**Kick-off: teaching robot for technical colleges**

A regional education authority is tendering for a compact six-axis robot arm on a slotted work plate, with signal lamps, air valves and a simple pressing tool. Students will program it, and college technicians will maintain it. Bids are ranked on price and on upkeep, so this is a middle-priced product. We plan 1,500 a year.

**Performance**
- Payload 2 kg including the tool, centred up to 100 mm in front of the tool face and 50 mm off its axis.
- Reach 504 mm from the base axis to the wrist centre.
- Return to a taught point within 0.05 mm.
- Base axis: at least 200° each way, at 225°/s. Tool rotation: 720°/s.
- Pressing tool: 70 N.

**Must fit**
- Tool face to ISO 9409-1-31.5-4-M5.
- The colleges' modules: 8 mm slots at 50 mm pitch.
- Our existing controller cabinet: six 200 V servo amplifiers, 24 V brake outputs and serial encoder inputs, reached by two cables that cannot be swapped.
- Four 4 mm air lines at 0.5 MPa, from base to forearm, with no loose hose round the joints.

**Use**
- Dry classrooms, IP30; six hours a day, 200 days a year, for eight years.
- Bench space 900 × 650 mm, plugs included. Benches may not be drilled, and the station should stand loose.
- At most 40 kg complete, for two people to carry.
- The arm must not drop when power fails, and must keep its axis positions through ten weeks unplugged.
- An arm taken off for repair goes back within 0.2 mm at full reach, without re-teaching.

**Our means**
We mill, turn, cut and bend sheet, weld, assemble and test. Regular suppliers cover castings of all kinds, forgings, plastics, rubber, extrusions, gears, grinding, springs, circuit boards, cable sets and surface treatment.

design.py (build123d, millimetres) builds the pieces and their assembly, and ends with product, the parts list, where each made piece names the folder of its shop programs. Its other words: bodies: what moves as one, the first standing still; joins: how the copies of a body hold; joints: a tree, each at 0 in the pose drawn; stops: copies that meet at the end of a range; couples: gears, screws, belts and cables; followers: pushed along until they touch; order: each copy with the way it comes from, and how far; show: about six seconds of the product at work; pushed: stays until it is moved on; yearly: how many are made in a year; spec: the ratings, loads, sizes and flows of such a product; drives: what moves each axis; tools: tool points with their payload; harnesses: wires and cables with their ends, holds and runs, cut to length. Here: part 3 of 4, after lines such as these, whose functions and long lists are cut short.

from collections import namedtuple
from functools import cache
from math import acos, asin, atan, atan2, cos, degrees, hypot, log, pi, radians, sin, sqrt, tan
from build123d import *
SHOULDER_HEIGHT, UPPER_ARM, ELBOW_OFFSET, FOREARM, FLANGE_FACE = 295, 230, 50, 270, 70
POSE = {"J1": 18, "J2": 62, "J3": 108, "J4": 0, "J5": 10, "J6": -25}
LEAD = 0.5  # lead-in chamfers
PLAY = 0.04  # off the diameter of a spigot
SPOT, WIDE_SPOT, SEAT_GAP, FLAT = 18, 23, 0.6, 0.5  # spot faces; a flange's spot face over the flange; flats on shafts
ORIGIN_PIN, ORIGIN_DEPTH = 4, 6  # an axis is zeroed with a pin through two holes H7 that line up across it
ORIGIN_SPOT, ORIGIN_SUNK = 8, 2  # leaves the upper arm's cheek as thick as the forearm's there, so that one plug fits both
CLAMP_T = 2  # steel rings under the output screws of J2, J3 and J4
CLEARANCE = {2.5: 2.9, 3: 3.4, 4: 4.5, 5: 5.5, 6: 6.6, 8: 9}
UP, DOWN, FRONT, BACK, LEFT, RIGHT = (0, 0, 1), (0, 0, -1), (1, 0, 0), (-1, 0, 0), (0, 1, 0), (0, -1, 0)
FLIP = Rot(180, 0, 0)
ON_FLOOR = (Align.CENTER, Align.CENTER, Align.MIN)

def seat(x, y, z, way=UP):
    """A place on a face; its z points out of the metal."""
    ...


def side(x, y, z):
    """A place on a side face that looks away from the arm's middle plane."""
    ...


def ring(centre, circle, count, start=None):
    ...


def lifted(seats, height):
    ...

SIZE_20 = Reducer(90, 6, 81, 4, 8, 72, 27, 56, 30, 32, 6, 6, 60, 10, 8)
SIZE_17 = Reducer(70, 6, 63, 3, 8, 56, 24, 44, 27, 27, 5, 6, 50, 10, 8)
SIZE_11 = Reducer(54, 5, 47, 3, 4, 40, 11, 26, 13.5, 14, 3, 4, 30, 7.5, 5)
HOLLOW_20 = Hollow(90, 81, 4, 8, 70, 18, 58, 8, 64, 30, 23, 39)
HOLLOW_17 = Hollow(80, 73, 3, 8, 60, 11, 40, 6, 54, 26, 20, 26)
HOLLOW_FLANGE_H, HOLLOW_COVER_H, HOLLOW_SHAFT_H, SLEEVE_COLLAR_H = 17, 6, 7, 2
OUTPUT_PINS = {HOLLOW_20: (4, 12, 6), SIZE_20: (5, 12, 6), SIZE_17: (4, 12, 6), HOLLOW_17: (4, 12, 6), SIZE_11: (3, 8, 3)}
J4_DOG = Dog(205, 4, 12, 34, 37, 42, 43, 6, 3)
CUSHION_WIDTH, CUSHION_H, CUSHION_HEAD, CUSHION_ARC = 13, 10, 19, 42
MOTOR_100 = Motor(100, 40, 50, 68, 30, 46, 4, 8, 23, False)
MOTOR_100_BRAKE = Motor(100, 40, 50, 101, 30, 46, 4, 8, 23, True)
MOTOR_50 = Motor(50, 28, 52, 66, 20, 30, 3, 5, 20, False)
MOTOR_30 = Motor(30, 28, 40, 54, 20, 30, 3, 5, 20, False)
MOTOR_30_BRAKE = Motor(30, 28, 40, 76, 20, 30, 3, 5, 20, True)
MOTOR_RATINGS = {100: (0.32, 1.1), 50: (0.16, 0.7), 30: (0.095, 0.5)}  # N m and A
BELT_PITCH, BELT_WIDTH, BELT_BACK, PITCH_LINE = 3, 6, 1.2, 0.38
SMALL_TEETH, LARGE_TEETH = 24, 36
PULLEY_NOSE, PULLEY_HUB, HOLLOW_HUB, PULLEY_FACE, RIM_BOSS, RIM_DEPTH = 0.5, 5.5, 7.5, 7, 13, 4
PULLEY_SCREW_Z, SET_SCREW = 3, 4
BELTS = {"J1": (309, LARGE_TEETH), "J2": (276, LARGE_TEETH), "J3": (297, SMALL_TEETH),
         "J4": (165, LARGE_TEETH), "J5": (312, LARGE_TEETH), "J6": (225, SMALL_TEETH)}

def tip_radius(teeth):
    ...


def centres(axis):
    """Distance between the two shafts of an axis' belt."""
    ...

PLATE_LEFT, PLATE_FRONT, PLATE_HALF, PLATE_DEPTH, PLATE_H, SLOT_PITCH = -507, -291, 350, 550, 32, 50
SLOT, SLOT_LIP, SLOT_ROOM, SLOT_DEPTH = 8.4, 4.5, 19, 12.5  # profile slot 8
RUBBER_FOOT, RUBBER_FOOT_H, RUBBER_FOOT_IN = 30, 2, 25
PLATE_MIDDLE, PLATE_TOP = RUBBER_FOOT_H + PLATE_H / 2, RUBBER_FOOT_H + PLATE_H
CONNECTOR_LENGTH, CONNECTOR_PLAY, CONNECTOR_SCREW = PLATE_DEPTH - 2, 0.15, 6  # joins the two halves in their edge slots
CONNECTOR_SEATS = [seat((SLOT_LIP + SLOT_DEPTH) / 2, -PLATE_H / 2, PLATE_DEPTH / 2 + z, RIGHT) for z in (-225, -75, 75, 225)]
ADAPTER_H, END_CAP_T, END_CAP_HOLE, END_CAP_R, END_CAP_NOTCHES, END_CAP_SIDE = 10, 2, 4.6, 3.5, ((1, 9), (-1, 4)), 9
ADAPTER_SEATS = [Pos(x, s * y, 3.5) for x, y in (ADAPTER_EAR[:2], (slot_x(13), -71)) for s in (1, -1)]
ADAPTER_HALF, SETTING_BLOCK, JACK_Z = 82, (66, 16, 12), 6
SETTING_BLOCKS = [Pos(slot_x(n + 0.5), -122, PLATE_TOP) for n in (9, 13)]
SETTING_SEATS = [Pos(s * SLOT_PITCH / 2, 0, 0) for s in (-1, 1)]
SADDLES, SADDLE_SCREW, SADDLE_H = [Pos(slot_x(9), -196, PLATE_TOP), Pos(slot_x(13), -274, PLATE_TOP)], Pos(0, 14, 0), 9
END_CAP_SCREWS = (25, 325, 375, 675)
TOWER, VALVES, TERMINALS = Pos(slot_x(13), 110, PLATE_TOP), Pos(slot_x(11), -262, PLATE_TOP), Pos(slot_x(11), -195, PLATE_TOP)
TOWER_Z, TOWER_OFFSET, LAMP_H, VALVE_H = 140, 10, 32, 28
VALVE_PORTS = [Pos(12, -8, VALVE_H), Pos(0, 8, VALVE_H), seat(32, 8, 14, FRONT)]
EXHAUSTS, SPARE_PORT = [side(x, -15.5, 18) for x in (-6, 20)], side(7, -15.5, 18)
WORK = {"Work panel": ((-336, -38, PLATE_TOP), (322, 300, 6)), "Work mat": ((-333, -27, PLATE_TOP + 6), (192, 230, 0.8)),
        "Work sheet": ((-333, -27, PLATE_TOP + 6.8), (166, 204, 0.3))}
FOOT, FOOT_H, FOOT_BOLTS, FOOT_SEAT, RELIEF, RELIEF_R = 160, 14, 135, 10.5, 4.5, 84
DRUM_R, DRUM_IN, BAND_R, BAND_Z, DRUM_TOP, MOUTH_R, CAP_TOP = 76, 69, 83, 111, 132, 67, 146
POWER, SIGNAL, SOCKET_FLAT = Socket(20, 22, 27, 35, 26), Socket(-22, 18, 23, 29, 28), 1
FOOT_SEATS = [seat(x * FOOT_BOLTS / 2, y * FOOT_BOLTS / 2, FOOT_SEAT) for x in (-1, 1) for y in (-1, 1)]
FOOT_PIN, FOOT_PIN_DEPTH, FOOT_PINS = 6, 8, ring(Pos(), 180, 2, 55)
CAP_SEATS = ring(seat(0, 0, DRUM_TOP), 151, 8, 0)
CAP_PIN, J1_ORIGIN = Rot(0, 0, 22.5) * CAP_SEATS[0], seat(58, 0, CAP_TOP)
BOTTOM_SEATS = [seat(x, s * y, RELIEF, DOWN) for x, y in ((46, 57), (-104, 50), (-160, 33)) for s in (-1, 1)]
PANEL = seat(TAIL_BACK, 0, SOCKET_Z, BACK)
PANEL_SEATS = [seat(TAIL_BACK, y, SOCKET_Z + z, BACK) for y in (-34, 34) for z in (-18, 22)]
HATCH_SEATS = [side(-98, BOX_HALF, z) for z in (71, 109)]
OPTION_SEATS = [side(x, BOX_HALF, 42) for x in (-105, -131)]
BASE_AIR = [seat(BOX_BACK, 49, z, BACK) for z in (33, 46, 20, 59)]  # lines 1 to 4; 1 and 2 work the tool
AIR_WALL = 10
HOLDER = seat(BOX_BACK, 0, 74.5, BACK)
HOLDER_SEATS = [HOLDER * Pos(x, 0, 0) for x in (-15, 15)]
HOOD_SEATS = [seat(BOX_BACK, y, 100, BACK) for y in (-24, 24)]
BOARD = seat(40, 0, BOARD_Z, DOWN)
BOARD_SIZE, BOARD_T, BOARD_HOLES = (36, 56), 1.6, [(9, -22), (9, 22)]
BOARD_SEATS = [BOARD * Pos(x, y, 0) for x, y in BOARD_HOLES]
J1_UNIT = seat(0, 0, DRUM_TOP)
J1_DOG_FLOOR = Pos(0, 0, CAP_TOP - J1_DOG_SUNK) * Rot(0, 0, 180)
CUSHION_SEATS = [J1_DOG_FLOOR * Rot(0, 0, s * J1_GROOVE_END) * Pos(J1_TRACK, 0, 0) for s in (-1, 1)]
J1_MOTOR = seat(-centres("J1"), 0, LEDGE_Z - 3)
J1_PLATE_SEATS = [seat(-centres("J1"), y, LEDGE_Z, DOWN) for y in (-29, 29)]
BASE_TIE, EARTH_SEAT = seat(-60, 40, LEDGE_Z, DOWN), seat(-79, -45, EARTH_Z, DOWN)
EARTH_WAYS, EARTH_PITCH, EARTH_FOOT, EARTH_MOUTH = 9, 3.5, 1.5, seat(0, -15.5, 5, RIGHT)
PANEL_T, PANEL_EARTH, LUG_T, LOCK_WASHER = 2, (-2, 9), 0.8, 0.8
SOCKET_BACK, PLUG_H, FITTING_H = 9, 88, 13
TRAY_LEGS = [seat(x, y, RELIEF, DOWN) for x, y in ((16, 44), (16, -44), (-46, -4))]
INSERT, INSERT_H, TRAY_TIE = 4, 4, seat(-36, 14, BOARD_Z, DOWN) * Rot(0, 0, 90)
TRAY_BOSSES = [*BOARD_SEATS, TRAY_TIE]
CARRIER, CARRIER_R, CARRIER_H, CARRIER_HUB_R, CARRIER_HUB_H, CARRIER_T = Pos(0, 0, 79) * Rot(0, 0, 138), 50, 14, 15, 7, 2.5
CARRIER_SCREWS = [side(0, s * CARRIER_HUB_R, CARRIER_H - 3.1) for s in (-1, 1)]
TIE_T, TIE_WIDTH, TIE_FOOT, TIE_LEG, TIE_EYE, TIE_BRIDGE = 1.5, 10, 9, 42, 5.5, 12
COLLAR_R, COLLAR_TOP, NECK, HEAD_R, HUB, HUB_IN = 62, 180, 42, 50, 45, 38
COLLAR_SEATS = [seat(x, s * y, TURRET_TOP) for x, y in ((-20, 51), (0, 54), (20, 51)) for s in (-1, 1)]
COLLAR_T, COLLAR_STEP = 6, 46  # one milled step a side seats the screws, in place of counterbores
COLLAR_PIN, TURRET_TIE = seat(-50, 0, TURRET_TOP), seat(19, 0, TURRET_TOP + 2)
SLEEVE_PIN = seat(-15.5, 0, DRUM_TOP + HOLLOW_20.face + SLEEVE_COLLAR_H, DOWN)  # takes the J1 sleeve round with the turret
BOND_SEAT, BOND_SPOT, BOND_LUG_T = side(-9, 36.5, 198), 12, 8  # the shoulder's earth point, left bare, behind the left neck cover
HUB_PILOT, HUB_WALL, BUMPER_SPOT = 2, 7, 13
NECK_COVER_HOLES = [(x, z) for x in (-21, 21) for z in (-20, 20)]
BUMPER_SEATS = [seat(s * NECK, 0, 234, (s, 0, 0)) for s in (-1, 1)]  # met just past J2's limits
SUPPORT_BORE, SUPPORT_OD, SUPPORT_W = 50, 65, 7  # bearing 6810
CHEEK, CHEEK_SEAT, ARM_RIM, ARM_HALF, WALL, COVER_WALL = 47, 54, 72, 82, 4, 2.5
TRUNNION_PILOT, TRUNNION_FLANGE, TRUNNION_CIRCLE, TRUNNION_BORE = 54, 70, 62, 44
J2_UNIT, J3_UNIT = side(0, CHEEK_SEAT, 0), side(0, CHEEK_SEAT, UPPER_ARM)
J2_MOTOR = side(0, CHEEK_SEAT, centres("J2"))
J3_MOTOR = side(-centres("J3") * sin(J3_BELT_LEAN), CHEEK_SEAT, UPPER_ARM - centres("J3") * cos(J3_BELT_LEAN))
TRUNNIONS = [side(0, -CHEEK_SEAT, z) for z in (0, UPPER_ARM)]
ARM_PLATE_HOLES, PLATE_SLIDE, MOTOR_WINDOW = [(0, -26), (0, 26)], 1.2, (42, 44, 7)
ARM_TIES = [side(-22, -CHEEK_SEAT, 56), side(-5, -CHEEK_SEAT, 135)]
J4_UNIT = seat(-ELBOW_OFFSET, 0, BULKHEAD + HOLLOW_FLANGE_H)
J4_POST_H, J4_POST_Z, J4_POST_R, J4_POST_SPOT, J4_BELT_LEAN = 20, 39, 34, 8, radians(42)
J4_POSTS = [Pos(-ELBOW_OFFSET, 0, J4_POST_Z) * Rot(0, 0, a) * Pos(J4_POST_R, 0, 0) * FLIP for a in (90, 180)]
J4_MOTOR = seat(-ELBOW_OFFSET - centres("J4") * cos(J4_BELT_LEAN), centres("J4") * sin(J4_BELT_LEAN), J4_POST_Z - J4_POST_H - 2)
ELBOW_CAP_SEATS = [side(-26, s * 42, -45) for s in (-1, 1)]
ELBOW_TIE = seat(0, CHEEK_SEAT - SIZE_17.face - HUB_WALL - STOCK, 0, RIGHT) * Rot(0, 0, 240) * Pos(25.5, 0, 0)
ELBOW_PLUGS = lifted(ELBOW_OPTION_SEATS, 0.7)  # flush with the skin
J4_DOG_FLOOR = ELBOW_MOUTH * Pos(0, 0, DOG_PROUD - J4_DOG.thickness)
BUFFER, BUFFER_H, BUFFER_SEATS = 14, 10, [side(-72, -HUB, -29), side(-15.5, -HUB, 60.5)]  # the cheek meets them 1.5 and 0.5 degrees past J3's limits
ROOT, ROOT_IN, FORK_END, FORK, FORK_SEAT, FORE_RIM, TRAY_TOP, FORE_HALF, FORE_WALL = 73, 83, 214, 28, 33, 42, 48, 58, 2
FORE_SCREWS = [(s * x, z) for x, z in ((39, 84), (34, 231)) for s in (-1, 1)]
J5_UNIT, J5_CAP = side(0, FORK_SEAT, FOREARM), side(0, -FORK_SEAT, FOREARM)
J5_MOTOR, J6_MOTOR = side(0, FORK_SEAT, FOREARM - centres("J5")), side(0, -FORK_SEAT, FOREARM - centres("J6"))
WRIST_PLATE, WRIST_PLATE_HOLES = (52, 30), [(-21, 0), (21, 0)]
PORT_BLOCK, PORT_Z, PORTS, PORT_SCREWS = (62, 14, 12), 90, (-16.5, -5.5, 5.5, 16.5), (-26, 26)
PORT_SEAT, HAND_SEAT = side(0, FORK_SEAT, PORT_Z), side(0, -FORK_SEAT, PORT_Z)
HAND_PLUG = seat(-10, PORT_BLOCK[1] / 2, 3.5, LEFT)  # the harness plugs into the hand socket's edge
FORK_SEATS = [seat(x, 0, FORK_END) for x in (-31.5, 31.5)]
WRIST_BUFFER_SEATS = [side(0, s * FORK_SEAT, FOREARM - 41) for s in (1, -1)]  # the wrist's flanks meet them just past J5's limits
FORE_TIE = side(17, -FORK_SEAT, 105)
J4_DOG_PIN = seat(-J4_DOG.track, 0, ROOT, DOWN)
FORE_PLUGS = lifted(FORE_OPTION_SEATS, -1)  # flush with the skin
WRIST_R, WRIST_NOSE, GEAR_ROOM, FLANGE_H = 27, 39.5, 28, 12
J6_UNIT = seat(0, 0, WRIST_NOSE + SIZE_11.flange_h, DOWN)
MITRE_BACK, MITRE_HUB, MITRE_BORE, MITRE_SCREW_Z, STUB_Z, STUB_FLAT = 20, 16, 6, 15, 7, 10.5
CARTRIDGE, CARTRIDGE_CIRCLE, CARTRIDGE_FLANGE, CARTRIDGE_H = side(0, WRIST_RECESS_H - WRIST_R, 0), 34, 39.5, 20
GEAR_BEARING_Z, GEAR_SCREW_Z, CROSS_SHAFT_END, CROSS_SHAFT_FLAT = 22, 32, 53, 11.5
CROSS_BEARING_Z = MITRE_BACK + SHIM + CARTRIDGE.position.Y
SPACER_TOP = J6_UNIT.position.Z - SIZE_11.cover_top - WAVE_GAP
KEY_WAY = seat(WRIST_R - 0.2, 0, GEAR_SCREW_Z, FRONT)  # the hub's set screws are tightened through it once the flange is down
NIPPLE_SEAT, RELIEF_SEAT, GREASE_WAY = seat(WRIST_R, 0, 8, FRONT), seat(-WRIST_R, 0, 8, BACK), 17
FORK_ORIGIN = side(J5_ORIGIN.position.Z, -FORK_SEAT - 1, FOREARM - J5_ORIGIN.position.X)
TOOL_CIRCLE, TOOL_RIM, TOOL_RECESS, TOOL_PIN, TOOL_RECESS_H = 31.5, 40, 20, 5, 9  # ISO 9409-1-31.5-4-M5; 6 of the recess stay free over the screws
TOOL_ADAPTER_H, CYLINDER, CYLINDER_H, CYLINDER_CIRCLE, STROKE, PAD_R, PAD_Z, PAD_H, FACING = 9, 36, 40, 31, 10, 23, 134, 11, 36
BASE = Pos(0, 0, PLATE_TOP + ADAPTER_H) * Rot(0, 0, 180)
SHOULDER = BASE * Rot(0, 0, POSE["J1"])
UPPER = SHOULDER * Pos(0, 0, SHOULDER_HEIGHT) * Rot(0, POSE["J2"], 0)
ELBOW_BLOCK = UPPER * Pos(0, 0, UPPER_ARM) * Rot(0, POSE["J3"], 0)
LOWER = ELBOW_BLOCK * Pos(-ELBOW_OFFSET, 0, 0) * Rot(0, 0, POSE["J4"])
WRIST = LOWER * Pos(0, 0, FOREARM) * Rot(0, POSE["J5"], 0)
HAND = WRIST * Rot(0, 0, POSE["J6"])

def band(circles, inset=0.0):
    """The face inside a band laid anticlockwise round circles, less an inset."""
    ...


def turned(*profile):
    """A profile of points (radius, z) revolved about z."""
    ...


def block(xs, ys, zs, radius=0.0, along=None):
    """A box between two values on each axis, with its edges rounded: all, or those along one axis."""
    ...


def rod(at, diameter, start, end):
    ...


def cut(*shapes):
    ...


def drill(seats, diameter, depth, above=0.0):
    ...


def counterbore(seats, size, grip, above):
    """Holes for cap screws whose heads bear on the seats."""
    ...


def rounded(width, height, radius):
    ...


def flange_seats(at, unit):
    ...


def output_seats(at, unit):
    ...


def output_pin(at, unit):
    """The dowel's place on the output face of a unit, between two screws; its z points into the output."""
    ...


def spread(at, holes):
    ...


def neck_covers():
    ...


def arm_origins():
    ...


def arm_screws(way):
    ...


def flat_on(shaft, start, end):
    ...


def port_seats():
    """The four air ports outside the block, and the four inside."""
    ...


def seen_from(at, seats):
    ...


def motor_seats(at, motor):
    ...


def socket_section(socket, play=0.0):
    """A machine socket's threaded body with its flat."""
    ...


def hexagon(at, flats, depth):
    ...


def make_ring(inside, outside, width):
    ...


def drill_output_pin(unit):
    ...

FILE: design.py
def make_hollow_reducer(unit):
    """Flange with hat-shaped flexspline, output with circular spline, hollow wave generator, lip seal."""
    flange, out, cover, shaft = [(d - PLAY) / 2 for d in (unit.flange, unit.output, unit.cover, unit.shaft)]
    back, hat, teeth = -HOLLOW_FLANGE_H, unit.shaft / 2 + 3, unit.face - 4
    end = back - HOLLOW_COVER_H
    with BuildPart() as housing:
        add(turned((shaft + 0.05, end), (cover, end), (cover, back), (flange, back), (flange, 0), (out + 2.5, 0), (out + 2.5, -2), (out + 0.05, -2),
                   (out + 0.05, back + 3), (hat, back + 3), (hat, teeth), (hat - 0.5, teeth), (hat - 0.5, back), (shaft + 0.05, back)))
        drill(flange_seats(Pos(), unit), CLEARANCE[unit.screw], HOLLOW_FLANGE_H)
    with BuildPart() as output:
        add(turned((hat + 1, back + 3.05), (out, back + 3.05), (out, unit.face), (unit.bore / 2, unit.face), (unit.bore / 2, teeth + 1),
                   (hat + 0.05, teeth + 1), (hat + 0.05, teeth - 7), (hat + 1, teeth - 7)))
        drill(hollow_output_seats(Pos(0, 0, unit.face), unit), 4, 10)
        drill_output_pin(unit)
    with BuildPart() as wave:
        add(turned((unit.bore / 2, end - HOLLOW_SHAFT_H), (shaft, end - HOLLOW_SHAFT_H), (shaft, back + 0.05), (shaft + 1.5, back + 0.05),
                   (shaft + 1.5, teeth - 7), (hat - 0.55, teeth - 7), (hat - 0.55, teeth + 0.95), (unit.bore / 2, teeth + 0.95)))
        cut(flat_on(unit.shaft, end - HOLLOW_SHAFT_H - 1, end - 1))
    return housing.part, output.part, wave.part, turned((out, 0), (out, -0.6), (out + 1, -2), (out + 2.5, -2), (out + 2.5, 0))


def hollow_output_seats(at, unit):
    return ring(at, unit.out_circle, unit.out_screws, 22.5 if unit.out_screws == 8 else 0)


def motor_sockets(motor):
    """The mouths of the power and encoder sockets: in the tail where the motor is reached from behind, else in its side."""
    if motor is MOTOR_100_BRAKE:
        return [seat(0, y, -motor.length, DOWN) for y in (8, -8)]
    return [seat(motor.square / 2, 0, z, FRONT) for z in (-29, -50 if motor.brake else 7 - motor.length)]


def make_motor(motor):
    """Stator, rotor, encoder and, if it has one, brake."""
    body = motor.body
    encoder_z, magnets, shaft = (18 if motor.square == 40 else 14) - motor.length, motor.square / 2, motor.shaft - 0.01
    power, signal = motor_sockets(motor)
    half = 5 if motor.brake else 3.5
    mouths = [power * block((-half, half), (-3.5, 3.5), (-6, 1)), signal * block((-4.5, 4.5), (-2.3, 2.3), (-3, 1))]

    def can(top, bottom):
        with BuildPart() as part:
            extrude(Pos(0, 0, top) * rounded(motor.square, motor.square, 0.15 * motor.square), top - bottom, dir=DOWN)
            cut(*mouths, rod(Pos(), motor.shaft + 0.1, encoder_z - 5, 5))
        return part.part

    with BuildPart() as stator:
        add([can(0, -body), make_ring(motor.shaft + 0.1, motor.pilot, 2)])
        drill(ring(Pos(), motor.circle, 4), motor.screw, 8)
        drill([Pos(0, 0, -6)], magnets + 1, body - 6)
    with BuildPart() as rotor:
        add([rod(Pos(), shaft, encoder_z - 4.9, motor.shaft_h), rod(Pos(), magnets, 6 - body, -6.1)])
        cut(flat_on(motor.shaft, 6, motor.shaft_h + 1))
    return [stator.part, rotor.part, can(encoder_z, -motor.length)] + ([can(-body, encoder_z)] if motor.brake else [])


def make_belt(axis):
    """From the driven pulley along x to the motor's; teeth left off"""
    wheels = [(0, 0, tip_radius(BELTS[axis][1])), (centres(axis), 0, tip_radius(SMALL_TEETH))]
    with BuildPart() as part:
        extrude(band(wheels, -BELT_BACK), BELT_WIDTH / 2, both=True)
        extrude(band(wheels), BELT_WIDTH, both=True, mode=Mode.SUBTRACT)
    return part.part


def make_post():
    with BuildPart() as part:
        add([hexagon(Pos(), 5.5, J4_POST_H), rod(Pos(), 3, -6, 0)])
        drill([Pos(0, 0, J4_POST_H)], 3, 8)
    return part.part


def make_tie_mount():
    with BuildPart() as part:
        add(block((-5, 5), (-7, 7), (0, 7), 2, Axis.Z))
        counterbore([Pos(0, 0, 2)], 3, 2, 6)
        cut(block((-6, 6), (-2.2, 2.2), (4, 5.5)))
    return part.part


def make_cable_saddle():
    with BuildPart() as part:
        add([block((-7, 7), (-6, 21), (0, 4.5), 2, Axis.Z), block((-5, 5), (-3, 3), (4.5, SADDLE_H))])
        drill(lifted([SADDLE_SCREW], 4.5), CLEARANCE[6], 4.5)
        cut(block((-2.5, 2.5), (-4, 4), (4.5, SADDLE_H - 2)))
    return part.part


def make_fitting():
    with BuildPart() as part:
        add(turned((1.25, -3.5), (2.5, -3.5), (2.5, 0), (3.9, 0), (3.9, FITTING_H - 3), (3, FITTING_H - 3), (3, FITTING_H - 1.2),
                   (4, FITTING_H - 1.2), (4, FITTING_H), (2, FITTING_H), (2, 3), (1.25, 3)))
        add(hexagon(Pos(), 8, 3) - rod(Pos(), 6, -1, 4))
    return part.part


def make_elbow_fitting():
    with BuildPart() as part:
        add([rod(Pos(), 5, -3.5, 0), hexagon(Pos(), 8, 3), block((-4.2, 4.2), (-4.2, 4.2), (3, 12.4), 2), rod(seat(0, 0, 8, FRONT), 8, 0, FITTING_H)])
        cut(rod(Pos(), 2.5, -4, 8), rod(seat(0, 0, 8, FRONT), 4, -2, FITTING_H))
    return part.part


def make_hand_socket():
    with BuildPart() as part:
        Box(*PORT_BLOCK[:2], 7, align=ON_FLOOR)
        add(block((-21, 21), (-6.5, 2.5), (7, 17), 2, Axis.Z))  # the shroud fills the cover's window
        cut(block((-17, 17), (-5, 1), (10, 18), 1, Axis.Z))
        cut(HAND_PLUG * block((-5.1, 5.1), (-2.2, 2.2), (-3, 1)))
        drill([Pos(x, 0, 7) for x in PORT_SCREWS], CLEARANCE[3], 7)
    return part.part


def make_machine_socket(socket):
    body, shell = socket.body / 2, socket.shell / 2
    with BuildPart() as part:
        add(turned((0, 0), (shell + 1, 0), (shell + 1, 3), (shell, 3), (shell, 16), (body, 16), (body, 6), (0, 6)))
        extrude(socket_section(socket), SOCKET_BACK, dir=DOWN)
    return part.part


def make_machine_plug(socket):
    insert, shell, r = socket.body / 2 - 0.1, socket.shell / 2, socket.ring / 2
    with BuildPart() as part:
        add(turned((0, 7), (insert, 7), (insert, 16), (shell, 16), (shell, 5), (r, 5), (r, 24), (r - 1.5, 25), (r - 1.5, 42), (r, 43), (r, 56),
                   (r - 3.5, 58), (r - 3.5, 74), (insert, 76), (insert, PLUG_H - 3), (8, PLUG_H), (0, PLUG_H)))
        cut(*[rod(s, 3, 4, 57) for s in ring(Pos(), socket.ring + 1.6, 12)])
    return part.part


def cell_seats():
    return [seat(-25.15, y, 9.15, FRONT) for y in (-7.4, 7.4)]


def make_battery_holder():
    with BuildPart() as part:
        add(block((-28, 28), (-15.8, 15.8), (0, 11.6), 2, Axis.Z))
        cut(*[rod(s, 14.3, 0, 50.3) for s in cell_seats()])
        cut(*[Pos(x, y, 0) * turned((0, -1), (1.7, -1), (1.7, 0.24), (3.46, 2), (3.46, 12), (0, 12)) for x, y in seen_from(HOLDER, HOLDER_SEATS)])
    return part.part


def make_countersunk_screw():
    with BuildPart() as part:
        add(turned((0, -8), (1.5, -8), (1.5, -1.86), (3.36, 0), (0, 0)))
        cut(hexagon(Pos(), 2, -1.3))
    return part.part


def make_cell():
    return turned((0, 0), (7.15, 0), (7.15, 49.1), (2.55, 49.1), (2.55, 50.3), (0, 50.3))


def cylinder_ports():
    return [Rot(0, 0, 45) * seat(0, CYLINDER / 2, z, LEFT) for z in (5, CYLINDER_H - 5)]


def make_cylinder():
    with BuildPart() as part:
        extrude(Rot(0, 0, 45) * rounded(CYLINDER, CYLINDER, 4), CYLINDER_H, dir=UP)
        cut(rod(Pos(), 16, 9, 9 + 12 + STROKE), rod(Pos(), 11, 3, CYLINDER_H - 3), rod(Pos(), 8.1, 9, CYLINDER_H))
        counterbore(ring(Pos(0, 0, CYLINDER_H - 7), CYLINDER_CIRCLE, 2), 4, CYLINDER_H, 8)
        drill(cylinder_ports(), 5, 4)
        drill(cylinder_ports(), 2, CYLINDER / 2)
    return part.part


def make_piston():
    end = PAD_Z - FLANGE_FACE - TOOL_ADAPTER_H
    return turned((0, 9 + STROKE), (7.96, 9 + STROKE), (7.96, 21 + STROKE), (4, 21 + STROKE), (4, end), (3, end), (3, end + 10), (0, end + 10))


def make_slot_nut():
    """Origin on the plate's top face."""
    with BuildPart() as part:
        add([block((-8, 8), (-11, 11), (-SLOT_LIP - 6, -SLOT_LIP)), block((-4, 4), (-11, 11), (-SLOT_LIP, -1))])
        drill([Pos()], 6, 12)
    return part.part

def make_tower_foot():
    with BuildPart() as part:
        add([block((-16, 16), (-16, 30), (0, 4.5), 6, Axis.Z), rod(Pos(), 13, 0, TOWER_Z - 8), rod(Pos(TOWER_OFFSET, 0, 0), 35, TOWER_Z - 10, TOWER_Z)])
        drill([Pos(0, 20, 4.5)], CLEARANCE[6], 4.5)
    return part.part


def make_tower_part(height):
    with BuildPart() as part:
        Cylinder(18, height, align=ON_FLOOR)
        chamfer(part.edges().filter_by(GeomType.CIRCLE), 0.8)
    return part.part


def valve_stems():
    """The armature tubes, each with the clip that keeps its coil on"""
    stem = turned((0, 0), (4, 0), (4, 25), (5.5, 25), (5.5, 26), (0, 26))
    return [seat(-18, y, 17, BACK) * stem for y in (-8, 8)]


def make_valve_block():
    with BuildPart() as part:
        add(block((-18, 32), (-16, 32), (0, 4.5), 2, Axis.Z))
        add([block((-18, 32), (y - 7.5, y + 7.5), (4.5, VALVE_H), 1, Axis.X) for y in (-8, 8)])
        drill([Pos(0, 24, 4.5)], CLEARANCE[6], 4.5)
        drill([*VALVE_PORTS, *EXHAUSTS, SPARE_PORT], 5, 4)
        add(valve_stems())
    return part.part


def make_port_plug(cone):
    """An M5 stud with a hexagon; a silencer has a sintered cone on it."""
    with BuildPart() as part:
        add([rod(Pos(), 5, -3.5, 0), hexagon(Pos(), 8, 4)])
        if cone:
            add(turned((0, 4), (3.8, 4), (3, 4 + cone), (0, 4 + cone)))
    return part.part


def make_valve_coils():
    with BuildPart() as part:
        add(block((-48, -18), (-15.5, 15.5), (2, VALVE_H + 4), 1.5))
        cut(block((-49, -17), (-0.5, 0.5), (8, 40)), *valve_stems())
    return part.part


def make_terminal_block():
    with BuildPart() as part:
        add([block((-32, 50), (-22, 38), (0, 4.5), 2, Axis.Z), block((-32, 50), (-22, 22), (4.5, 20))])
        add([block((x0, x1), (-20, 20), (20, top)) for x0, x1, top in ((-28, -14, 33), (-14, 26, 48), (26, 46, 33))])
        drill([Pos(x, y, z) for x, z in ((-21, 33), (-9, 48), (21, 48), (36, 33)) for y in range(-15, 16, 5)], 3, 4)
        drill([Pos(0, 30, 4.5)], CLEARANCE[6], 4.5)
        cut(block((2, 10), (-12.5, 12.5), (42, 49), 2, Axis.Z))
    return part.part


def make_station_plug():
    with BuildPart() as part:
        add([block((-7, 7), (-19, 19), (0, 24), 2, Axis.Z), rod(Pos(), 11, 24, 34), block((-4.02, 4.02), (-12.5, 12.5), (-6, 0), 2, Axis.Z)])
    return part.part


def make_stop_pad():
    return turned((0, -5), (2, -5), (2, 0), (6, 0), (6, 5), (5, 6), (0, 6))


def make_origin_plug():
    """Shuts the zeroing hole in a cheek; its head lies under the link's cover, and its bead catches behind the cheek."""
    r, grip = ORIGIN_PIN / 2, FORK_SEAT + 1 - FORK
    return turned((0, -grip - LEAD), (r, -grip - LEAD), (r + LEAD, -grip), (r, -grip), (r, 0), (3, 0), (3, 3), (0, 3))


def make_rubber_foot():
    r = RUBBER_FOOT / 2
    return turned((0, -RUBBER_FOOT_H), (r - 0.3 * RUBBER_FOOT_H, -RUBBER_FOOT_H), (r, 0), (0, 0))


def make_work(length, width, thickness):
    with BuildPart() as part:
        Box(length, width, thickness, align=ON_FLOOR)
    return part.part


# ---------------------------------------------------------------- every copy, at its step of the order

PLACES, BODIES, WHERE, JOINS, SHAFTS, COUPLES, MOTORS = {}, {"base": []}, {}, [], [], [], {}


def copy(name, body, at):
    PLACES.setdefault(name, []).append(at)
    label = f"{name}-{len(PLACES[name])}"
    BODIES.setdefault(body, []).append(label)
    WHERE[label] = at
    return label


def point(at, *offset):
    return [round(v, 4) for v in (at * Pos(*offset or (0, 0, 0))).position]


def way(at, *direction):
    return [round(v, 6) for v in ((at * Pos(*direction or UP)).position - at.position).normalized()]


def put(*copies, back=False, travel=150):
    """A step; the copies come in against their own z, or along it if back."""
    return {"put": list(copies), "from": way(WHERE[copies[0]], *(DOWN if back else UP)), "travel": travel}


def fit(name, body, at, press=None, **how):
    label = copy(name, body, at)
    if press:
        JOINS.append([label, press, "press"])
    return put(label, **how)


def screws(name, body, frame, seats, grip):
    return put(*[copy(name, body, frame * s) for s in lifted(seats, grip)])


def group(name, steps, at, back=False, travel=200):
    """Built aside, then put in along the z of a place."""
    return [{"group": name, "steps": [{"put": steps[0]["put"]}, *steps[1:]]},
            {"put": ["@" + name], "from": way(at, *(DOWN if back else UP)), "travel": travel}]


def hinge(name, on, moves, at, *axis):
    return {"name": name, "type": "hinge", "on": on, "moves": moves, "at": point(at), "axis": way(at, *axis)}


def bearing(number, at, shaft, housing, back=False):
    """Both rings; shaft and housing are each (copy, body) and the ring's join, if it doesn't slide there."""
    inner, outer = copy(f"Bearing {number} inner ring", shaft[1], at), copy(f"Bearing {number} outer ring", housing[1], at)
    JOINS.extend([half, mate, *join] for half, (mate, _, *join) in ((inner, shaft), (outer, housing)) if join)
    return put(inner, outer, back=back)


def reducer(axis, name, at, housing, output, ratio, output_at=None, input_at=None, **how):
    """The four parts of a unit. Its input turns on the housing's link, and follows the axis."""
    shaft = f"{axis} input"
    homes = (housing, at), (output, output_at or at), (shaft, input_at or at), (housing, at)
    parts = [copy(f"{name} {part}", *home) for part, home in zip(REDUCER_PARTS, homes)]
    SHAFTS.append(hinge(shaft, housing, shaft, at))
    COUPLES.append({"follows": shaft, "drive": axis, "ratio": ratio, "between": [parts[2], parts[1]], "unit": True})
    return put(*parts, **how)


def dowel(link, body, at, unit):
    """The pin that clocks a unit's output. It is pressed into the bare link, so that the unit's bearing takes no press force."""
    size, length, out = OUTPUT_PINS[unit]
    return fit(f"Dowel {size}x{length}", body, output_pin(at, unit) * Pos(0, 0, -out), press=last(link), travel=30)


def dog_pin(dog, body, at, link):
    return fit(f"Dowel {dog.pin}x{dog.pin_length}", body, at * Pos(0, 0, dog.thickness - dog.pin_length), press=link)


def set_screws(body, at, shaft, z):
    """One bears on the shaft's flat, one square to it."""
    return [fit("Set screw", body, at * s) for s in (seat(shaft / 2 - FLAT + SET_SCREW, 0, z, FRONT), seat(0, shaft / 2 + SET_SCREW, z, LEFT))]


def pulley_on(name, body, at, shaft):
    return [fit(name, body, at), *set_screws(body, at, shaft, PULLEY_SCREW_Z)]


def motor_pulley(axis, name, body, at, shaft):
    """Only a motor's pulley has a rim, so the belt slides off the other. The rim is pressed in before the pulley goes on the shaft."""
    wheel, *fastening = pulley_on(name, body, at, shaft)
    rim = fit("Pulley rim", body, at * Pos(0, 0, PULLEY_HUB + PULLEY_FACE), press=last(name))
    return [*group(f"{axis} motor pulley", [wheel, rim], at), *fastening]


def belt_drive(axis, motor, body, frame, at, plate_name, plate_seats, driven, turn=0):
    """Motor, plate and pulley are built aside; they go in, the belt is slipped on and the plate is screwed down."""
    name, face, rotor, thickness = MOTOR_NAMES[motor], frame * at, f"{axis} rotor", motor.screw - 1
    behind = driven.startswith(("J1", "J4"))
    middle = WHERE[driven] * Pos(0, 0, (HOLLOW_HUB if behind else PULLEY_HUB) + PULLEY_FACE / 2)
    height = (face.inverse() * middle).position.Z
    parts = [copy(f"{name} {part}", rotor if part == "rotor" else body, face * Rot(0, 0, turn)) for part in MOTOR_PARTS[:3 + motor.brake]]
    screw = "Cap screw M4x10" if motor.screw == 4 else "Button screw M3x6"
    small = f"Small pulley {motor.shaft}"
    pressed, *wheel = motor_pulley(axis, small, rotor, face * Rot(0, 0, turn) * Pos(0, 0, height - PULLEY_HUB - PULLEY_FACE / 2), motor.shaft)
    built = [put(*parts), fit(plate_name, body, face), screws(screw, body, face, motor_seats(Pos(), motor), thickness), *wheel]
    belt = copy(f"{axis} belt", body, Location(Plane(middle.position, x_dir=Vector(point(face, 0, 0, height)) - middle.position, z_dir=way(face))))
    SHAFTS.append(hinge(rotor, body, rotor, face))
    COUPLES.append({"follows": rotor, "drive": next(b for b in BODIES if driven in BODIES[b]), "between": [last(small), driven], "belt": belt})
    MOTORS[axis] = (motor, parts)
    return [pressed, *group(f"{axis} motor", built, face, back=behind), {"put": [belt], "in_place": "wound"},
            screws(screw, body, frame, plate_seats, thickness)]


def arm_joint(axis, unit, at, trunnion, hub, hub_at, ratio, pulley_name):
    """J2 or J3: the reducer goes through the left cheek, and is screwed to the hub through the right one."""
    built = [reducer(axis, REDUCER_NAMES[unit], UPPER * at, "upper arm", hub, ratio, hub_at),
             *pulley_on(pulley_name, f"{axis} input", UPPER * at * Pos(0, 0, unit.cover_top + 0.5), unit.shaft)]
    return [*group(f"{axis} gear", built, UPPER * at),
            screws(f"Cap screw M{unit.screw}x12", "upper arm", UPPER, flange_seats(at, unit), unit.flange_h),
            fit(f"{axis} clamp ring", hub, hub_at * Pos(0, 0, -unit.face - HUB_WALL) * FLIP),
            screws(f"Cap screw M{unit.out_screw}x16", hub, hub_at, output_seats(Pos(0, 0, -unit.face) * FLIP, unit), HUB_WALL + CLAMP_T),
            fit("Trunnion", "upper arm", UPPER * trunnion),
            screws("Button screw M3x10", "upper arm", UPPER, ring(trunnion, TRUNNION_CIRCLE, 4), 3)]


def last(name):
    return f"{name}-{len(PLACES[name])}"


REDUCER_PARTS, MOTOR_PARTS = ("housing", "output", "wave generator", "lip seal"), ("stator", "rotor", "encoder", "brake")
MOTOR_NAMES = {MOTOR_100: "Motor 100 W", MOTOR_100_BRAKE: "Brake motor 100 W", MOTOR_50: "Motor 50 W", MOTOR_30: "Motor 30 W",
               MOTOR_30_BRAKE: "Brake motor 30 W"}
REDUCER_NAMES = {HOLLOW_20: "J1 reducer", SIZE_20: "J2 reducer", SIZE_17: "J3 reducer", HOLLOW_17: "J4 reducer", SIZE_11: "Wrist reducer"}
SOCKETS = {"Power": POWER, "Signal": SIGNAL}
J2_HUB, J3_HUB = SHOULDER * side(0, CHEEK_SEAT, SHOULDER_HEIGHT), ELBOW_BLOCK * side(0, CHEEK_SEAT, 0)
ON_HOLLOW_SHAFT = Pos(0, 0, -HOLLOW_FLANGE_H - HOLLOW_COVER_H - 0.5) * FLIP


def base_steps():
    unit = BASE * J1_UNIT
    waist = [fit("Drum cap", "base", BASE),
             reducer("J1", "J1 reducer", unit, "base", "shoulder", 101, SHOULDER * J1_UNIT, back=True),
             screws("Cap screw M4x25", "base", unit, flange_seats(FLIP, HOLLOW_20), HOLLOW_FLANGE_H),
             *pulley_on("J1 pulley", "J1 input", unit * ON_HOLLOW_SHAFT, HOLLOW_20.shaft),
             fit("J1 sleeve", "shoulder", SHOULDER),
             fit("Cable carrier", "shoulder", SHOULDER * CARRIER, back=True),
             *[fit("Button screw M3x5", "shoulder", SHOULDER * CARRIER * s) for s in CARRIER_SCREWS]]
    inner = [copy("Air fitting", "base", BASE * s * Pos(0, 0, -AIR_WALL) * FLIP) for s in BASE_AIR]
    return [{"put": [copy("Base", "base", BASE)]},
            *[{"put": [c], "path": [[-130, 0, 0], [0, 0, 150]]} for c in inner],
            put(*[copy("Air fitting", "base", BASE * s) for s in BASE_AIR]),
            fit("Dowel 4x12", "base", BASE * CAP_PIN * Pos(0, 0, -7), press="Base-1"),
            *group("waist", waist, unit),
            screws("Cap screw M5x12", "base", BASE, CAP_SEATS, 4),
            *belt_drive("J1", MOTOR_100, "base", BASE, J1_MOTOR, "J1 motor plate", J1_PLATE_SEATS, "J1 pulley-1", turn=-90),
            fit("Tie bracket", "base", BASE * BASE_TIE * Rot(0, 0, 90)),
            screws("Button screw M4x8", "base", BASE, [BASE_TIE], TIE_T),
            fit("Earth block", "base", BASE * EARTH_SEAT),
            screws("Earth screw", "base", BASE, [EARTH_SEAT], EARTH_FOOT),
            fit("Battery holder", "base", BASE * HOLDER),
            screws("Countersunk screw", "base", BASE, HOLDER_SEATS, 1.9)]


def shoulder_steps():
    face = DRUM_TOP + HOLLOW_20.face
    turret = [fit("Turret", "shoulder", SHOULDER), fit("Dowel 3x8", "shoulder", SHOULDER * SLEEVE_PIN * Pos(0, 0, -6.2), press="Turret-1"),
              dowel("Turret", "shoulder", SHOULDER * J1_UNIT, HOLLOW_20),
              fit("Dowel 4x12", "shoulder", SHOULDER * COLLAR_PIN * Pos(0, 0, -7), press="Turret-1")]
    shoulder = [fit("Shoulder", "shoulder", SHOULDER), dowel("Shoulder", "shoulder", J2_HUB, SIZE_20),
                bearing(6810, SHOULDER * side(0, SUPPORT_W - HUB, SHOULDER_HEIGHT), ("Trunnion-1", "upper arm"), ("Shoulder-1", "shoulder", "press"))]
    return [put(*[copy("J1 cushion", "base", BASE * s) for s in (CUSHION_SEATS[0], CUSHION_SEATS[1] * Pos(0, 0, CUSHION_H) * FLIP)]),
            fit("J1 dog", "J1 dog", BASE * J1_DOG_FLOOR),
            *group("turret", turret, SHOULDER),
            screws("Cap screw M4x16", "shoulder", SHOULDER, hollow_output_seats(Pos(0, 0, face), HOLLOW_20), 8),
            fit("Tie bracket", "shoulder", SHOULDER * TURRET_TIE * Rot(0, 0, 180)),
            screws("Button screw M4x8", "shoulder", SHOULDER, [TURRET_TIE], TIE_T),
            *group("shoulder", shoulder, SHOULDER),
            screws("Cap screw M5x16", "shoulder", SHOULDER, COLLAR_SEATS, COLLAR_T),
            *[fit("Stop pad", "shoulder", SHOULDER * s) for s in BUMPER_SEATS]]


def arm_steps():
    unit = ELBOW_BLOCK * J4_UNIT
    elbow = [fit("Elbow", "elbow", ELBOW_BLOCK), dowel("Elbow", "elbow", J3_HUB, SIZE_17),
             {"put": [copy("Tie bracket", "elbow", ELBOW_BLOCK * ELBOW_TIE * Rot(0, 0, 90))], "from": way(ELBOW_BLOCK, *DOWN), "travel": 80},
             screws("Button screw M4x8", "elbow", ELBOW_BLOCK, [ELBOW_TIE], TIE_T),
             bearing(6810, ELBOW_BLOCK * side(0, SUPPORT_W - HUB, 0), ("Trunnion-2", "upper arm"), ("Elbow-1", "elbow", "press"))]
    roll = [reducer("J4", "J4 reducer", unit, "elbow", "forearm", 51),
            *pulley_on("J4 pulley", "J4 input", unit * ON_HOLLOW_SHAFT, HOLLOW_17.shaft)]
    return [fit("Upper arm", "upper arm", UPPER),
            *arm_joint("J2", SIZE_20, J2_UNIT, TRUNNIONS[0], "shoulder", J2_HUB, 120, "J2 pulley"),
            *belt_drive("J2", MOTOR_100_BRAKE, "upper arm", UPPER, J2_MOTOR, "Arm motor plate", spread(J2_MOTOR, ARM_PLATE_HOLES), "J2 pulley-1"),
            *group("elbow", elbow, UPPER),
            *arm_joint("J3", SIZE_17, J3_UNIT, TRUNNIONS[1], "elbow", J3_HUB, -100, "Small pulley 8"),
            *belt_drive("J3", MOTOR_100_BRAKE, "upper arm", UPPER, J3_MOTOR, "Arm motor plate", spread(J3_MOTOR, ARM_PLATE_HOLES), last("Small pulley 8")),
            *[put(copy("Buffer bush", "elbow", ELBOW_BLOCK * s), copy("Buffer", "elbow", ELBOW_BLOCK * s)) for s in BUFFER_SEATS],
            screws("Cap screw M6x20", "elbow", ELBOW_BLOCK, BUFFER_SEATS, BUFFER_H),
            put(*[copy("Tie mount", "upper arm", UPPER * s) for s in ARM_TIES]),
            screws("Button screw M3x6", "upper arm", UPPER, ARM_TIES, 2),
            *group("J4 gear", roll, unit),
            screws("Cap screw M3x25", "elbow", unit, flange_seats(Pos(), HOLLOW_17), 0),
            put(*[copy("Motor post", "elbow", ELBOW_BLOCK * s) for s in J4_POSTS]),
            *belt_drive("J4", MOTOR_50, "elbow", ELBOW_BLOCK, J4_MOTOR, "J4 motor plate", lifted(J4_POSTS, J4_POST_H), "J4 pulley-1", turn=-90)]


def forearm_steps():
    ports, (outer, inner) = LOWER * PORT_SEAT, port_seats()
    air = [fit("Port block", "forearm", ports), *[put(*[copy("Air fitting", "forearm", ports * s) for s in seats]) for seats in (inner, outer)]]
    pinned = [fit("Forearm", "forearm", LOWER), dog_pin(J4_DOG, "forearm", LOWER * J4_DOG_PIN, "Forearm-1"),
              dowel("Forearm", "forearm", ELBOW_BLOCK * J4_UNIT, HOLLOW_17)]
    return [fit("J4 sleeve", "forearm", LOWER),
            fit("J4 dog", "J4 dog", ELBOW_BLOCK * J4_DOG_FLOOR),
            *group("forearm", pinned, LOWER, travel=60),
            fit("J4 clamp ring", "forearm", LOWER * Pos(0, 0, ROOT_IN), travel=250),
            screws("Cap screw M4x16", "forearm", LOWER, hollow_output_seats(Pos(0, 0, ROOT_IN), HOLLOW_17), CLAMP_T) | {"travel": 250},
            fit("Fork cover", "forearm", LOWER * Pos(0, 0, FORK_END)),
            screws("Button screw M3x6", "forearm", LOWER, FORK_SEATS, 1.5),
            fit("Tie bracket", "forearm", LOWER * FORE_TIE * Pos(0, 0, TIE_T) * Rot(0, 180, 0), back=True),
            screws("Button screw M4x6", "forearm", LOWER, [FORE_TIE], TIE_T),
            *group("ports", air, ports),
            screws("Cap screw M3x12", "forearm", ports, [Pos(x, 0, 0) for x in PORT_SCREWS], 7),
            fit("Hand socket", "forearm", LOWER * HAND_SEAT),
            screws("Cap screw M3x12", "forearm", LOWER * HAND_SEAT, [Pos(x, 0, 0) for x in PORT_SCREWS], 7)]


def panel_steps():
    """The harness is made on the bench with its two sockets, and threaded in from the tail, plugs first; then their panel is screwed on."""
    at = BASE * PANEL
    sockets = {name: at * Pos(socket.y, 0, PANEL_T) for name, socket in SOCKETS.items()}
    panel = [fit("Connector panel", "base", at),
             put(*[copy(f"{name} socket", "base", s) for name, s in sockets.items()]),
             put(*[copy(f"{name} socket nut", "base", s * Pos(0, 0, -PANEL_T - 4)) for name, s in sockets.items()], back=True),
             screws("Earth screw", "base", at, [Pos(*PANEL_EARTH) * FLIP], LUG_T)]
    return [*group("panel", panel, at), screws("Button screw M3x6", "base", BASE, PANEL_SEATS, PANEL_T),
            screws("Earth screw", "shoulder", SHOULDER, [BOND_SEAT], LUG_T)]


def tray_steps():
    """The tray goes up over the coil of the harness, with the battery board under it; the bottom plate will hold it by its legs."""
    tray = [fit("Cable tray", "base", BASE),
            *[fit("Insert", "base", BASE * s, press="Cable tray-1") for s in TRAY_LEGS + TRAY_BOSSES],
            fit("Battery board", "base", BASE * BOARD),
            screws("Button screw M3x6", "base", BASE, BOARD_SEATS, BOARD_T),
            fit("Tie mount", "base", BASE * TRAY_TIE),
            screws("Button screw M3x6", "base", BASE, [TRAY_TIE], 2)]
    return group("tray", tray, BASE, back=True, travel=90)


def wrist_steps():
    pitch, roll, cartridge, cap = LOWER * J5_UNIT, WRIST * J6_UNIT, WRIST * CARTRIDGE, LOWER * J5_CAP
    cross, hub, face = WRIST * seat(0, 0, 0, RIGHT), WRIST * side(0, FORK_SEAT, 0), HAND * Pos(0, 0, FLANGE_FACE)
    housing = [fit("Wrist housing", "wrist", WRIST), dowel("Wrist housing", "wrist", hub, SIZE_11),
               fit("Grease nipple", "wrist", WRIST * NIPPLE_SEAT), fit("Button screw M4x6", "wrist", WRIST * RELIEF_SEAT)]
    on_flat, second = set_screws("J6 input", WRIST, SIZE_11.shaft, GEAR_SCREW_Z)  # the second stays slack until the first is tight
    nose = [fit("Gear hub", "J6 input", WRIST),
            bearing(6902, WRIST * Pos(0, 0, GEAR_BEARING_Z), ("Gear hub-1", "J6 input", "press"), ("Wrist housing-1", "wrist")),
            fit("Gear shim", "J6 input", WRIST * Pos(0, 0, MITRE_BACK), back=True),
            fit("Mitre gear", "J6 input", WRIST, back=True),
            *set_screws("J6 input", WRIST, MITRE_BORE, MITRE_SCREW_Z),
            second,
            fit("Gear spacer", "wrist", WRIST),
            fit("Wave washer", "wrist", WRIST * Pos(0, 0, SPACER_TOP)),
            reducer("J6", "Wrist reducer", roll, "wrist", "hand", 50, HAND * J6_UNIT, back=True)]
    flange = [fit("Tool flange", "hand", face), dowel("Tool flange", "hand", HAND * J6_UNIT, SIZE_11),
              fit("Dowel 5x12", "hand", face * Pos(TOOL_CIRCLE / 2, 0, -6), press="Tool flange-1")]
    tilt = [reducer("J5", "Wrist reducer", pitch, "forearm", "wrist", -50, hub),
            *pulley_on("J5 pulley", "J5 input", pitch * Pos(0, 0, SIZE_11.cover_top + 0.5), SIZE_11.shaft)]
    inside = ("Cross shaft-1", "cross shaft", "glue"), ("Cartridge-1", "wrist", "press")  # retaining compound on the shaft
    drive = [fit("Cartridge", "wrist", cartridge),
             bearing(695, cartridge * Pos(0, 0, CROSS_BEARING_Z), *inside, back=True),
             bearing(695, cartridge * Pos(0, 0, CARTRIDGE_H - 4), *inside),
             fit("Shaft shim", "cross shaft", cross * Pos(0, 0, MITRE_BACK), back=True),
             fit("Cross shaft", "cross shaft", cross, back=True),
             fit("Mitre pinion", "cross shaft", cross, back=True),
             *set_screws("cross shaft", cross, MITRE_BORE, MITRE_SCREW_Z)]
    SHAFTS.append(hinge("cross shaft", "wrist", "cross shaft", cross))
    COUPLES.append({"follows": "cross shaft", "drive": "J6 input", "ratio": 1, "between": ["Mitre pinion-1", "Mitre gear-1"]})
    built, into_mesh = group("cross drive", drive, cartridge, travel=75)
    buffers = [LOWER * s * FLIP for s in lifted(WRIST_BUFFER_SEATS, FORK - FORK_SEAT)]
    return [*[put(copy("Wrist buffer core", "forearm", at), copy("Wrist buffer", "forearm", at), travel=20) for at in buffers],
            *[fit("Cap screw M6x16", "forearm", LOWER * s) for s in WRIST_BUFFER_SEATS],
            *group("wrist", housing, LOWER),
            *group("J5 gear", tilt, pitch),
            screws("Cap screw M3x10", "forearm", pitch, flange_seats(Pos(), SIZE_11), SIZE_11.flange_h),
            screws("Cap screw M3x8", "wrist", hub, output_seats(Pos(0, 0, -SIZE_11.face) * FLIP, SIZE_11), 3),
            *group("J6 gear", nose, WRIST, travel=60),
            screws("Cap screw M3x10", "wrist", roll, flange_seats(FLIP, SIZE_11), 0) | {"travel": 60},
            on_flat | {"travel": 60},
            fit("Plug screw", "wrist", WRIST * KEY_WAY, travel=60),
            built, into_mesh | {"lead": -150, "at": point(cartridge)},  # the spiral teeth turn it as they enter
            screws("Cap screw M2.5x8", "wrist", cartridge, ring(Pos(), CARTRIDGE_CIRCLE, 4), 3),
            bearing(6804, cartridge * Pos(0, 0, 8), ("Cartridge-1", "wrist", "press"), ("Bearing cap-1", "forearm")),
            fit("Bearing cap", "forearm", cap),
            screws("Cap screw M3x10", "forearm", cap, flange_seats(Pos(), SIZE_11), SIZE_11.flange_h),
            *pulley_on("Small pulley 5", "cross shaft", cartridge * Pos(0, 0, CARTRIDGE_H), MOTOR_30.shaft),
            *belt_drive("J6", MOTOR_30, "forearm", LOWER, J6_MOTOR, "Wrist motor plate", spread(J6_MOTOR, WRIST_PLATE_HOLES), last("Small pulley 5"), turn=180),
            *belt_drive("J5", MOTOR_30_BRAKE, "forearm", LOWER, J5_MOTOR, "Wrist motor plate", spread(J5_MOTOR, WRIST_PLATE_HOLES), "J5 pulley-1", turn=180),
            *group("flange", flange, face, travel=40),
            screws("Cap screw M3x8", "hand", HAND, output_seats(Pos(0, 0, FLANGE_FACE - FLANGE_H), SIZE_11), 3) | {"travel": 40}]


def cover_steps():
    cells = [copy("Lithium cell", "base", BASE * HOLDER * s) for s in cell_seats()]
    JOINS.extend([cell, "Battery holder-1", "snap"] for cell in cells)
    holes = [*[("upper arm", "Upper arm-1", UPPER * s) for s in lifted(arm_origins(), -ORIGIN_SUNK)], ("forearm", "Forearm-1", LOWER * FORK_ORIGIN)]
    plugs = {copy("Origin plug", body, at): link for body, link, at in holes}
    JOINS.extend([plug, link, "snap"] for plug, link in plugs.items())
    steps = [{"put": cells, "from": way(BASE * HOLDER), "travel": 80},
             fit("Bottom plate", "base", BASE * Pos(0, 0, RELIEF - 2), back=True, travel=30),
             screws("Button screw M4x8", "base", BASE, BOTTOM_SEATS, 2) | {"travel": 30},
             screws("Button screw M3x6", "base", BASE, TRAY_LEGS, 2) | {"travel": 30},
             {"put": [copy("Battery cover", "base", BASE)], "from": way(BASE, *BACK), "travel": 80},
             screws("Cap screw M3x8", "base", BASE, HOOD_SEATS, COVER_WALL),
             fit("Hatch", "base", BASE * HATCH_SEATS[0]),
             screws("Button screw M3x6", "base", BASE, HATCH_SEATS, 2),
             screws("Plug screw", "base", BASE, OPTION_SEATS, 0),  # the threads for options stay shut until one is fitted
             screws("Plug screw", "elbow", ELBOW_BLOCK, ELBOW_PLUGS, 0),
             screws("Plug screw", "forearm", LOWER, FORE_PLUGS, 0),
             *[put(plug, travel=60) for plug in plugs]]
    for at in neck_covers():
        steps += [fit("Neck cover", "shoulder", SHOULDER * at), screws("Button screw M3x6", "shoulder", SHOULDER, spread(at, NECK_COVER_HOLES), 2)]
    for s, name in ((1, "Arm cover left"), (-1, "Arm cover right")):
        steps += [{"put": [copy(name, "upper arm", UPPER)], "from": way(UPPER, 0, s, 0), "travel": 60},
                  screws("Cap screw M3x8", "upper arm", UPPER, arm_screws(s), COVER_WALL),
                  {"put": [copy("Forearm cover", "forearm", LOWER * Rot(0, 0, 90 - 90 * s))], "from": way(LOWER, 0, s, 0), "travel": 60},
                  screws("Cap screw M3x8", "forearm", LOWER, [side(x, s * FORE_RIM, z) for x, z in FORE_SCREWS], COVER_WALL)]
    return [*steps, fit("Elbow cap", "elbow", ELBOW_BLOCK, back=True), *[screws("Button screw M3x8", "elbow", ELBOW_BLOCK, [s], 2.9) for s in ELBOW_CAP_SEATS]]


def tool_steps():
    face = HAND * Pos(0, 0, FLANGE_FACE)
    cylinder = face * Pos(0, 0, TOOL_ADAPTER_H)
    JOINS.append(["Pad facing-1", "Pad-1", "glue"])
    steps = [fit("Tool adapter", "hand", face),
             screws("Cap screw M5x10", "hand", face, ring(Pos(), TOOL_CIRCLE, 4), 3.5),
             put(copy("Cylinder", "hand", cylinder), copy("Piston", "pad", cylinder)),
             screws("Cap screw M4x40", "hand", cylinder, ring(Pos(), CYLINDER_CIRCLE, 2), CYLINDER_H - 7),
             put(*[copy("Elbow fitting", "hand", cylinder * s) for s in cylinder_ports()]),
             fit("Pad", "pad", HAND * Pos(0, 0, PAD_Z)),
             fit("Pad facing", "pad", HAND * Pos(0, 0, PAD_Z + PAD_H))]
    return [step | {"travel": 60} for step in steps]

def station_steps():
    top, seam = Pos(0, 0, PLATE_TOP), PLATE_LEFT + PLATE_HALF
    nuts = [top * s * Pos(0, 0, -3.5) for s in ADAPTER_SEATS]
    feet = [TOWER * Pos(0, 20, 0), VALVES * Pos(0, 24, 0), TERMINALS * Pos(0, 30, 0), *[at * SADDLE_SCREW for at in SADDLES]]
    blocks = [at * s for at in SETTING_BLOCKS for s in SETTING_SEATS]
    ends = [seat(PLATE_LEFT, y, PLATE_MIDDLE, RIGHT) for y in (PLATE_FRONT, PLATE_FRONT + PLATE_DEPTH + END_CAP_T)]
    lamp = TOWER * Pos(TOWER_OFFSET, 0, TOWER_Z)
    JOINS.extend([["Work panel-1", "Slotted plate-1", "rests"], ["Work mat-1", "Work panel-1", "rests"], ["Work sheet-1", "Work mat-1", "rests"]])
    halves = [seat(seam, PLATE_FRONT, PLATE_MIDDLE, RIGHT) * Rot(0, 180, 0), seat(seam, PLATE_FRONT + PLATE_DEPTH, PLATE_MIDDLE, RIGHT)]
    sunk = CONNECTOR_SCREW - (PLATE_H - SLOT_ROOM) / 2 - 2 * CONNECTOR_PLAY  # the set screws press the connector against the slots' upper walls
    pads = [seat(x, -PLATE_H / 2, z, LEFT) for x in (SLOT_PITCH, PLATE_HALF - SLOT_PITCH) for z in (RUBBER_FOOT_IN, PLATE_DEPTH - RUBBER_FOOT_IN)]
    stand = [*[fit("Slotted plate", "base", at, travel=600) for at in halves],
             fit("Plate connector", "base", halves[1] * Pos(0, CONNECTOR_PLAY, (PLATE_DEPTH - CONNECTOR_LENGTH) / 2), travel=600),
             *[screws("Connector screw", "base", at, CONNECTOR_SEATS, sunk) for at in halves],
             put(*[copy("Rubber foot", "base", at * s) for at in halves for s in pads], back=True),
             *[{"put": [copy("Slot nut", "base", at)], "from": list(RIGHT), "travel": 560} for at in sorted(nuts + feet + blocks, key=lambda s: -s.position.Y)],
             fit("End cap", "base", ends[0]),
             screws("Tapping screw", "base", ends[0], [Pos(x, 0, 0) for x in END_CAP_SCREWS], END_CAP_T),
             fit("End cap", "base", ends[1], back=True),
             screws("Tapping screw", "base", ends[1], [Pos(x, 0, 0) * FLIP for x in END_CAP_SCREWS], 0)]
    JOINS.extend([f"Rubber foot-{k + 1}", f"Slotted plate-{k // len(pads) + 1}", "glue"] for k in range(2 * len(pads)))
    adapter = [fit("Adapter plate", "base", top), *[fit("Dowel 6x16", "base", top * s * Pos(0, 0, 0.5), press="Adapter plate-1") for s in FOOT_PINS]]
    return [*group("adapter", adapter, top, back=True, travel=30),
            *[{"put": [copy("Cap screw M8x20", "base", BASE * s)], "path": [[0, 0, 40], [0, -2 * s.position.Y, 80], [0, 0, 500]]} for s in FOOT_SEATS],
            *group("stand", stand, top, back=True),
            put(*[copy("Setting block", "base", at) for at in SETTING_BLOCKS], travel=60),
            screws("Cap screw M6x20", "base", Pos(), blocks, SETTING_BLOCK[2]) | {"travel": 60},
            screws("Jack screw", "base", top, [seat(at.position.X, -ADAPTER_HALF, JACK_Z, RIGHT) for at in SETTING_BLOCKS], 50),
            screws("Cap screw M6x12", "base", top, ADAPTER_SEATS, 0),
            put(*[copy("Cable saddle", "base", at) for at in SADDLES], travel=60),
            put(*[copy(f"{name} plug", "base", WHERE[f"{name} socket-1"]) for name in SOCKETS]),
            put(copy("Tower foot", "base", TOWER), *[copy(name, "base", lamp * Pos(0, 0, k * LAMP_H)) for k, name in enumerate(TOWER_PARTS)]),
            put(copy("Valve block", "base", VALVES), copy("Valve coils", "base", VALVES)),
            *[fit("Air fitting", "base", VALVES * s) for s in VALVE_PORTS],
            put(*[copy("Silencer", "base", VALVES * s) for s in EXHAUSTS], copy("Blanking plug", "base", VALVES * SPARE_PORT)),
            fit("Terminal block", "base", TERMINALS),
            fit("Station plug", "base", TERMINALS * Pos(6, 0, 48), press="Terminal block-1"),  # held by its contacts and jack screws
            screws("Cap screw M6x12", "base", Pos(), feet, 4.5) | {"travel": 60},
            *[{"put": [copy(name, "base", Pos(*at))], "from": [-1, 0, 0], "travel": 400} for name, (at, _) in WORK.items()]]


TOWER_PARTS = ("Green lamp", "Amber lamp", "Red lamp", "Tower cap")
ORDER = [*base_steps(), *shoulder_steps(), *arm_steps(), *forearm_steps(), *panel_steps(), *tray_steps(), *wrist_steps(),
         *cover_steps(), *tool_steps(), *station_steps()]


# ---------------------------------------------------------------- wiring and air
# The controller stands in its own cabinet. Its two-channel stop circuit cuts the amplifiers and the brakes' 24 V.
#   Rail            source                       reaches, through the arm's harness
#   200 V, 3-phase  six amplifiers, socket CN1   motors J1 to J3 (1.1 A, 3.5 A peak), J4 (0.7, 2.1), J5 and J6 (0.5, 1.5), by latching plugs of 600 V 5 A
#   24 V, 0.9 A     brake outputs, CN1           brakes of J2, J3 and J5, each switched in its return
#   earth           CN1                          the earth block on the base, then the connector panel, the shoulder and each motor's frame
#   5 V, 0.5 A      encoder supply, CN2          battery board, then the six encoders; one screened pair each back to CN2
#   3.6 V, 0.2 mA   two lithium cells            battery board, then the six encoders
#   24 V, 0.2 A     hand inputs, CN2             the socket on the forearm, with four inputs; the four outputs are left off
#   air, 0.5 MPa    fittings on the base         port block on the forearm, by four tubes; valve 1 extends the tool, valve 2 retracts it

def end(on, by, at, **more):
    return {"on": on, "by": by, "at": point(at), "out": way(at), "row": way(at, *FRONT), **more}


def tube_end(number):
    return end(f"Air fitting-{number}", "fitting", WHERE[f"Air fitting-{number}"] * Pos(0, 0, FITTING_H))


def tube(start, finish):
    return {"kind": "blue PU hose", "d": 4, "from": start, "to": finish}


def tie(holder, frame, at, along):
    return {"tie": holder, "at": point(frame, *at), "along": way(frame, *along)}


def run(start, finish, *stretches):
    """From one end or hold to the next; each stretch is a frame and points in it."""
    return [start, CUT[f"{start} {finish}"], *[point(frame, *p) for frame, *points in stretches for p in points], finish]


def sleeved(via):
    """Across the joints the greased bundle lies loose in a wear sleeve."""
    return {"via": via, "cover": "braid"}


def arm_wires():
    """Each motor and encoder has wires of its own, and each earth wire a clamp of its own in the earth block."""
    earth = "AWG20 flex PTFE green-yellow"
    power, inside = [("PE", "pe.1", earth, 0)], [["PE", f"pe.{EARTH_WAYS - k}", f"{lug}.1", earth] for k, lug in enumerate(("bond", "panel"))]
    for n, (motor, _) in enumerate((MOTORS[axis] for axis in POSE), 1):
        size, amps = "AWG24" if motor.square == 40 else "AWG26", MOTOR_RATINGS[motor.watts][1]
        power += [(f"{phase}{n}", f"m{n}.{pin}", f"{size} flex PTFE {colour}", amps) for pin, phase, colour in zip((1, 2, 3), "UVW", ("red", "white", "black"))]
        power += [("+24V", f"m{n}.5", "AWG28 flex PTFE brown", 0.3), (f"BRAKE{n}", f"m{n}.6", "AWG28 flex PTFE yellow", 0.3)] * motor.brake
        inside.append(["PE", f"pe.{n + 1}", f"m{n}.4", f"{size} flex PTFE green-yellow"])
        inside += [[net, f"out.{first + n}", f"e{n}.{pin}", f"AWG28 flex PTFE {colour}", amps]
                   for pin, first, net, colour, amps in ((1, 12, "+5V", "orange", 0.07), (2, 6, "GND", "grey", 0.07), (3, 0, "BAT", "brown", 0.001))]
    signal = [("+5V", "in.1", "AWG26 flex PTFE orange", 0.42), ("GND", "in.2", "AWG26 flex PTFE grey", 0.42), ("SENSE", "in.5", "AWG28 flex PTFE brown", 0.001)]
    signal += [(net, f"hand.{pin}", "AWG28 flex PTFE white", 0.2 if pin < 3 else 0.01) for pin, net in enumerate(("H24V", "H0V", "HI1", "HI2", "HI3", "HI4"), 1)]
    return [[net, f"{socket}.{pin}", *rest] for socket, wires in (("cn1", power), ("cn2", signal)) for pin, (net, *rest) in enumerate(wires, 1)] + inside


def data_pair(n):
    """Its screen's drain wire has a contact of its own in CN2, and is earthed in the controller."""
    return {"kind": "2x0.08 screened twisted pair, robot cable", "d": 1.8, "from": "cn2", "to": f"e{n}",
            "cores": [[f"SD{n}P", str(8 + 2 * n), "4", "blue", 0.02], [f"SD{n}N", str(9 + 2 * n), "5", "violet", 0.02],
                      [f"SCREEN{n}", str(21 + n), "6", "grey", 0]]}


# J1: the coil lies two turns round the tray's post, and winds from 1.4 to 2.7; above the carrier nothing twists
J1_COIL = [(-30, 32, 41), *[(38 * cos(radians(a)), 38 * sin(radians(a)), 38 + (90 - a) / 19) for a in range(90, -540, -45)]]
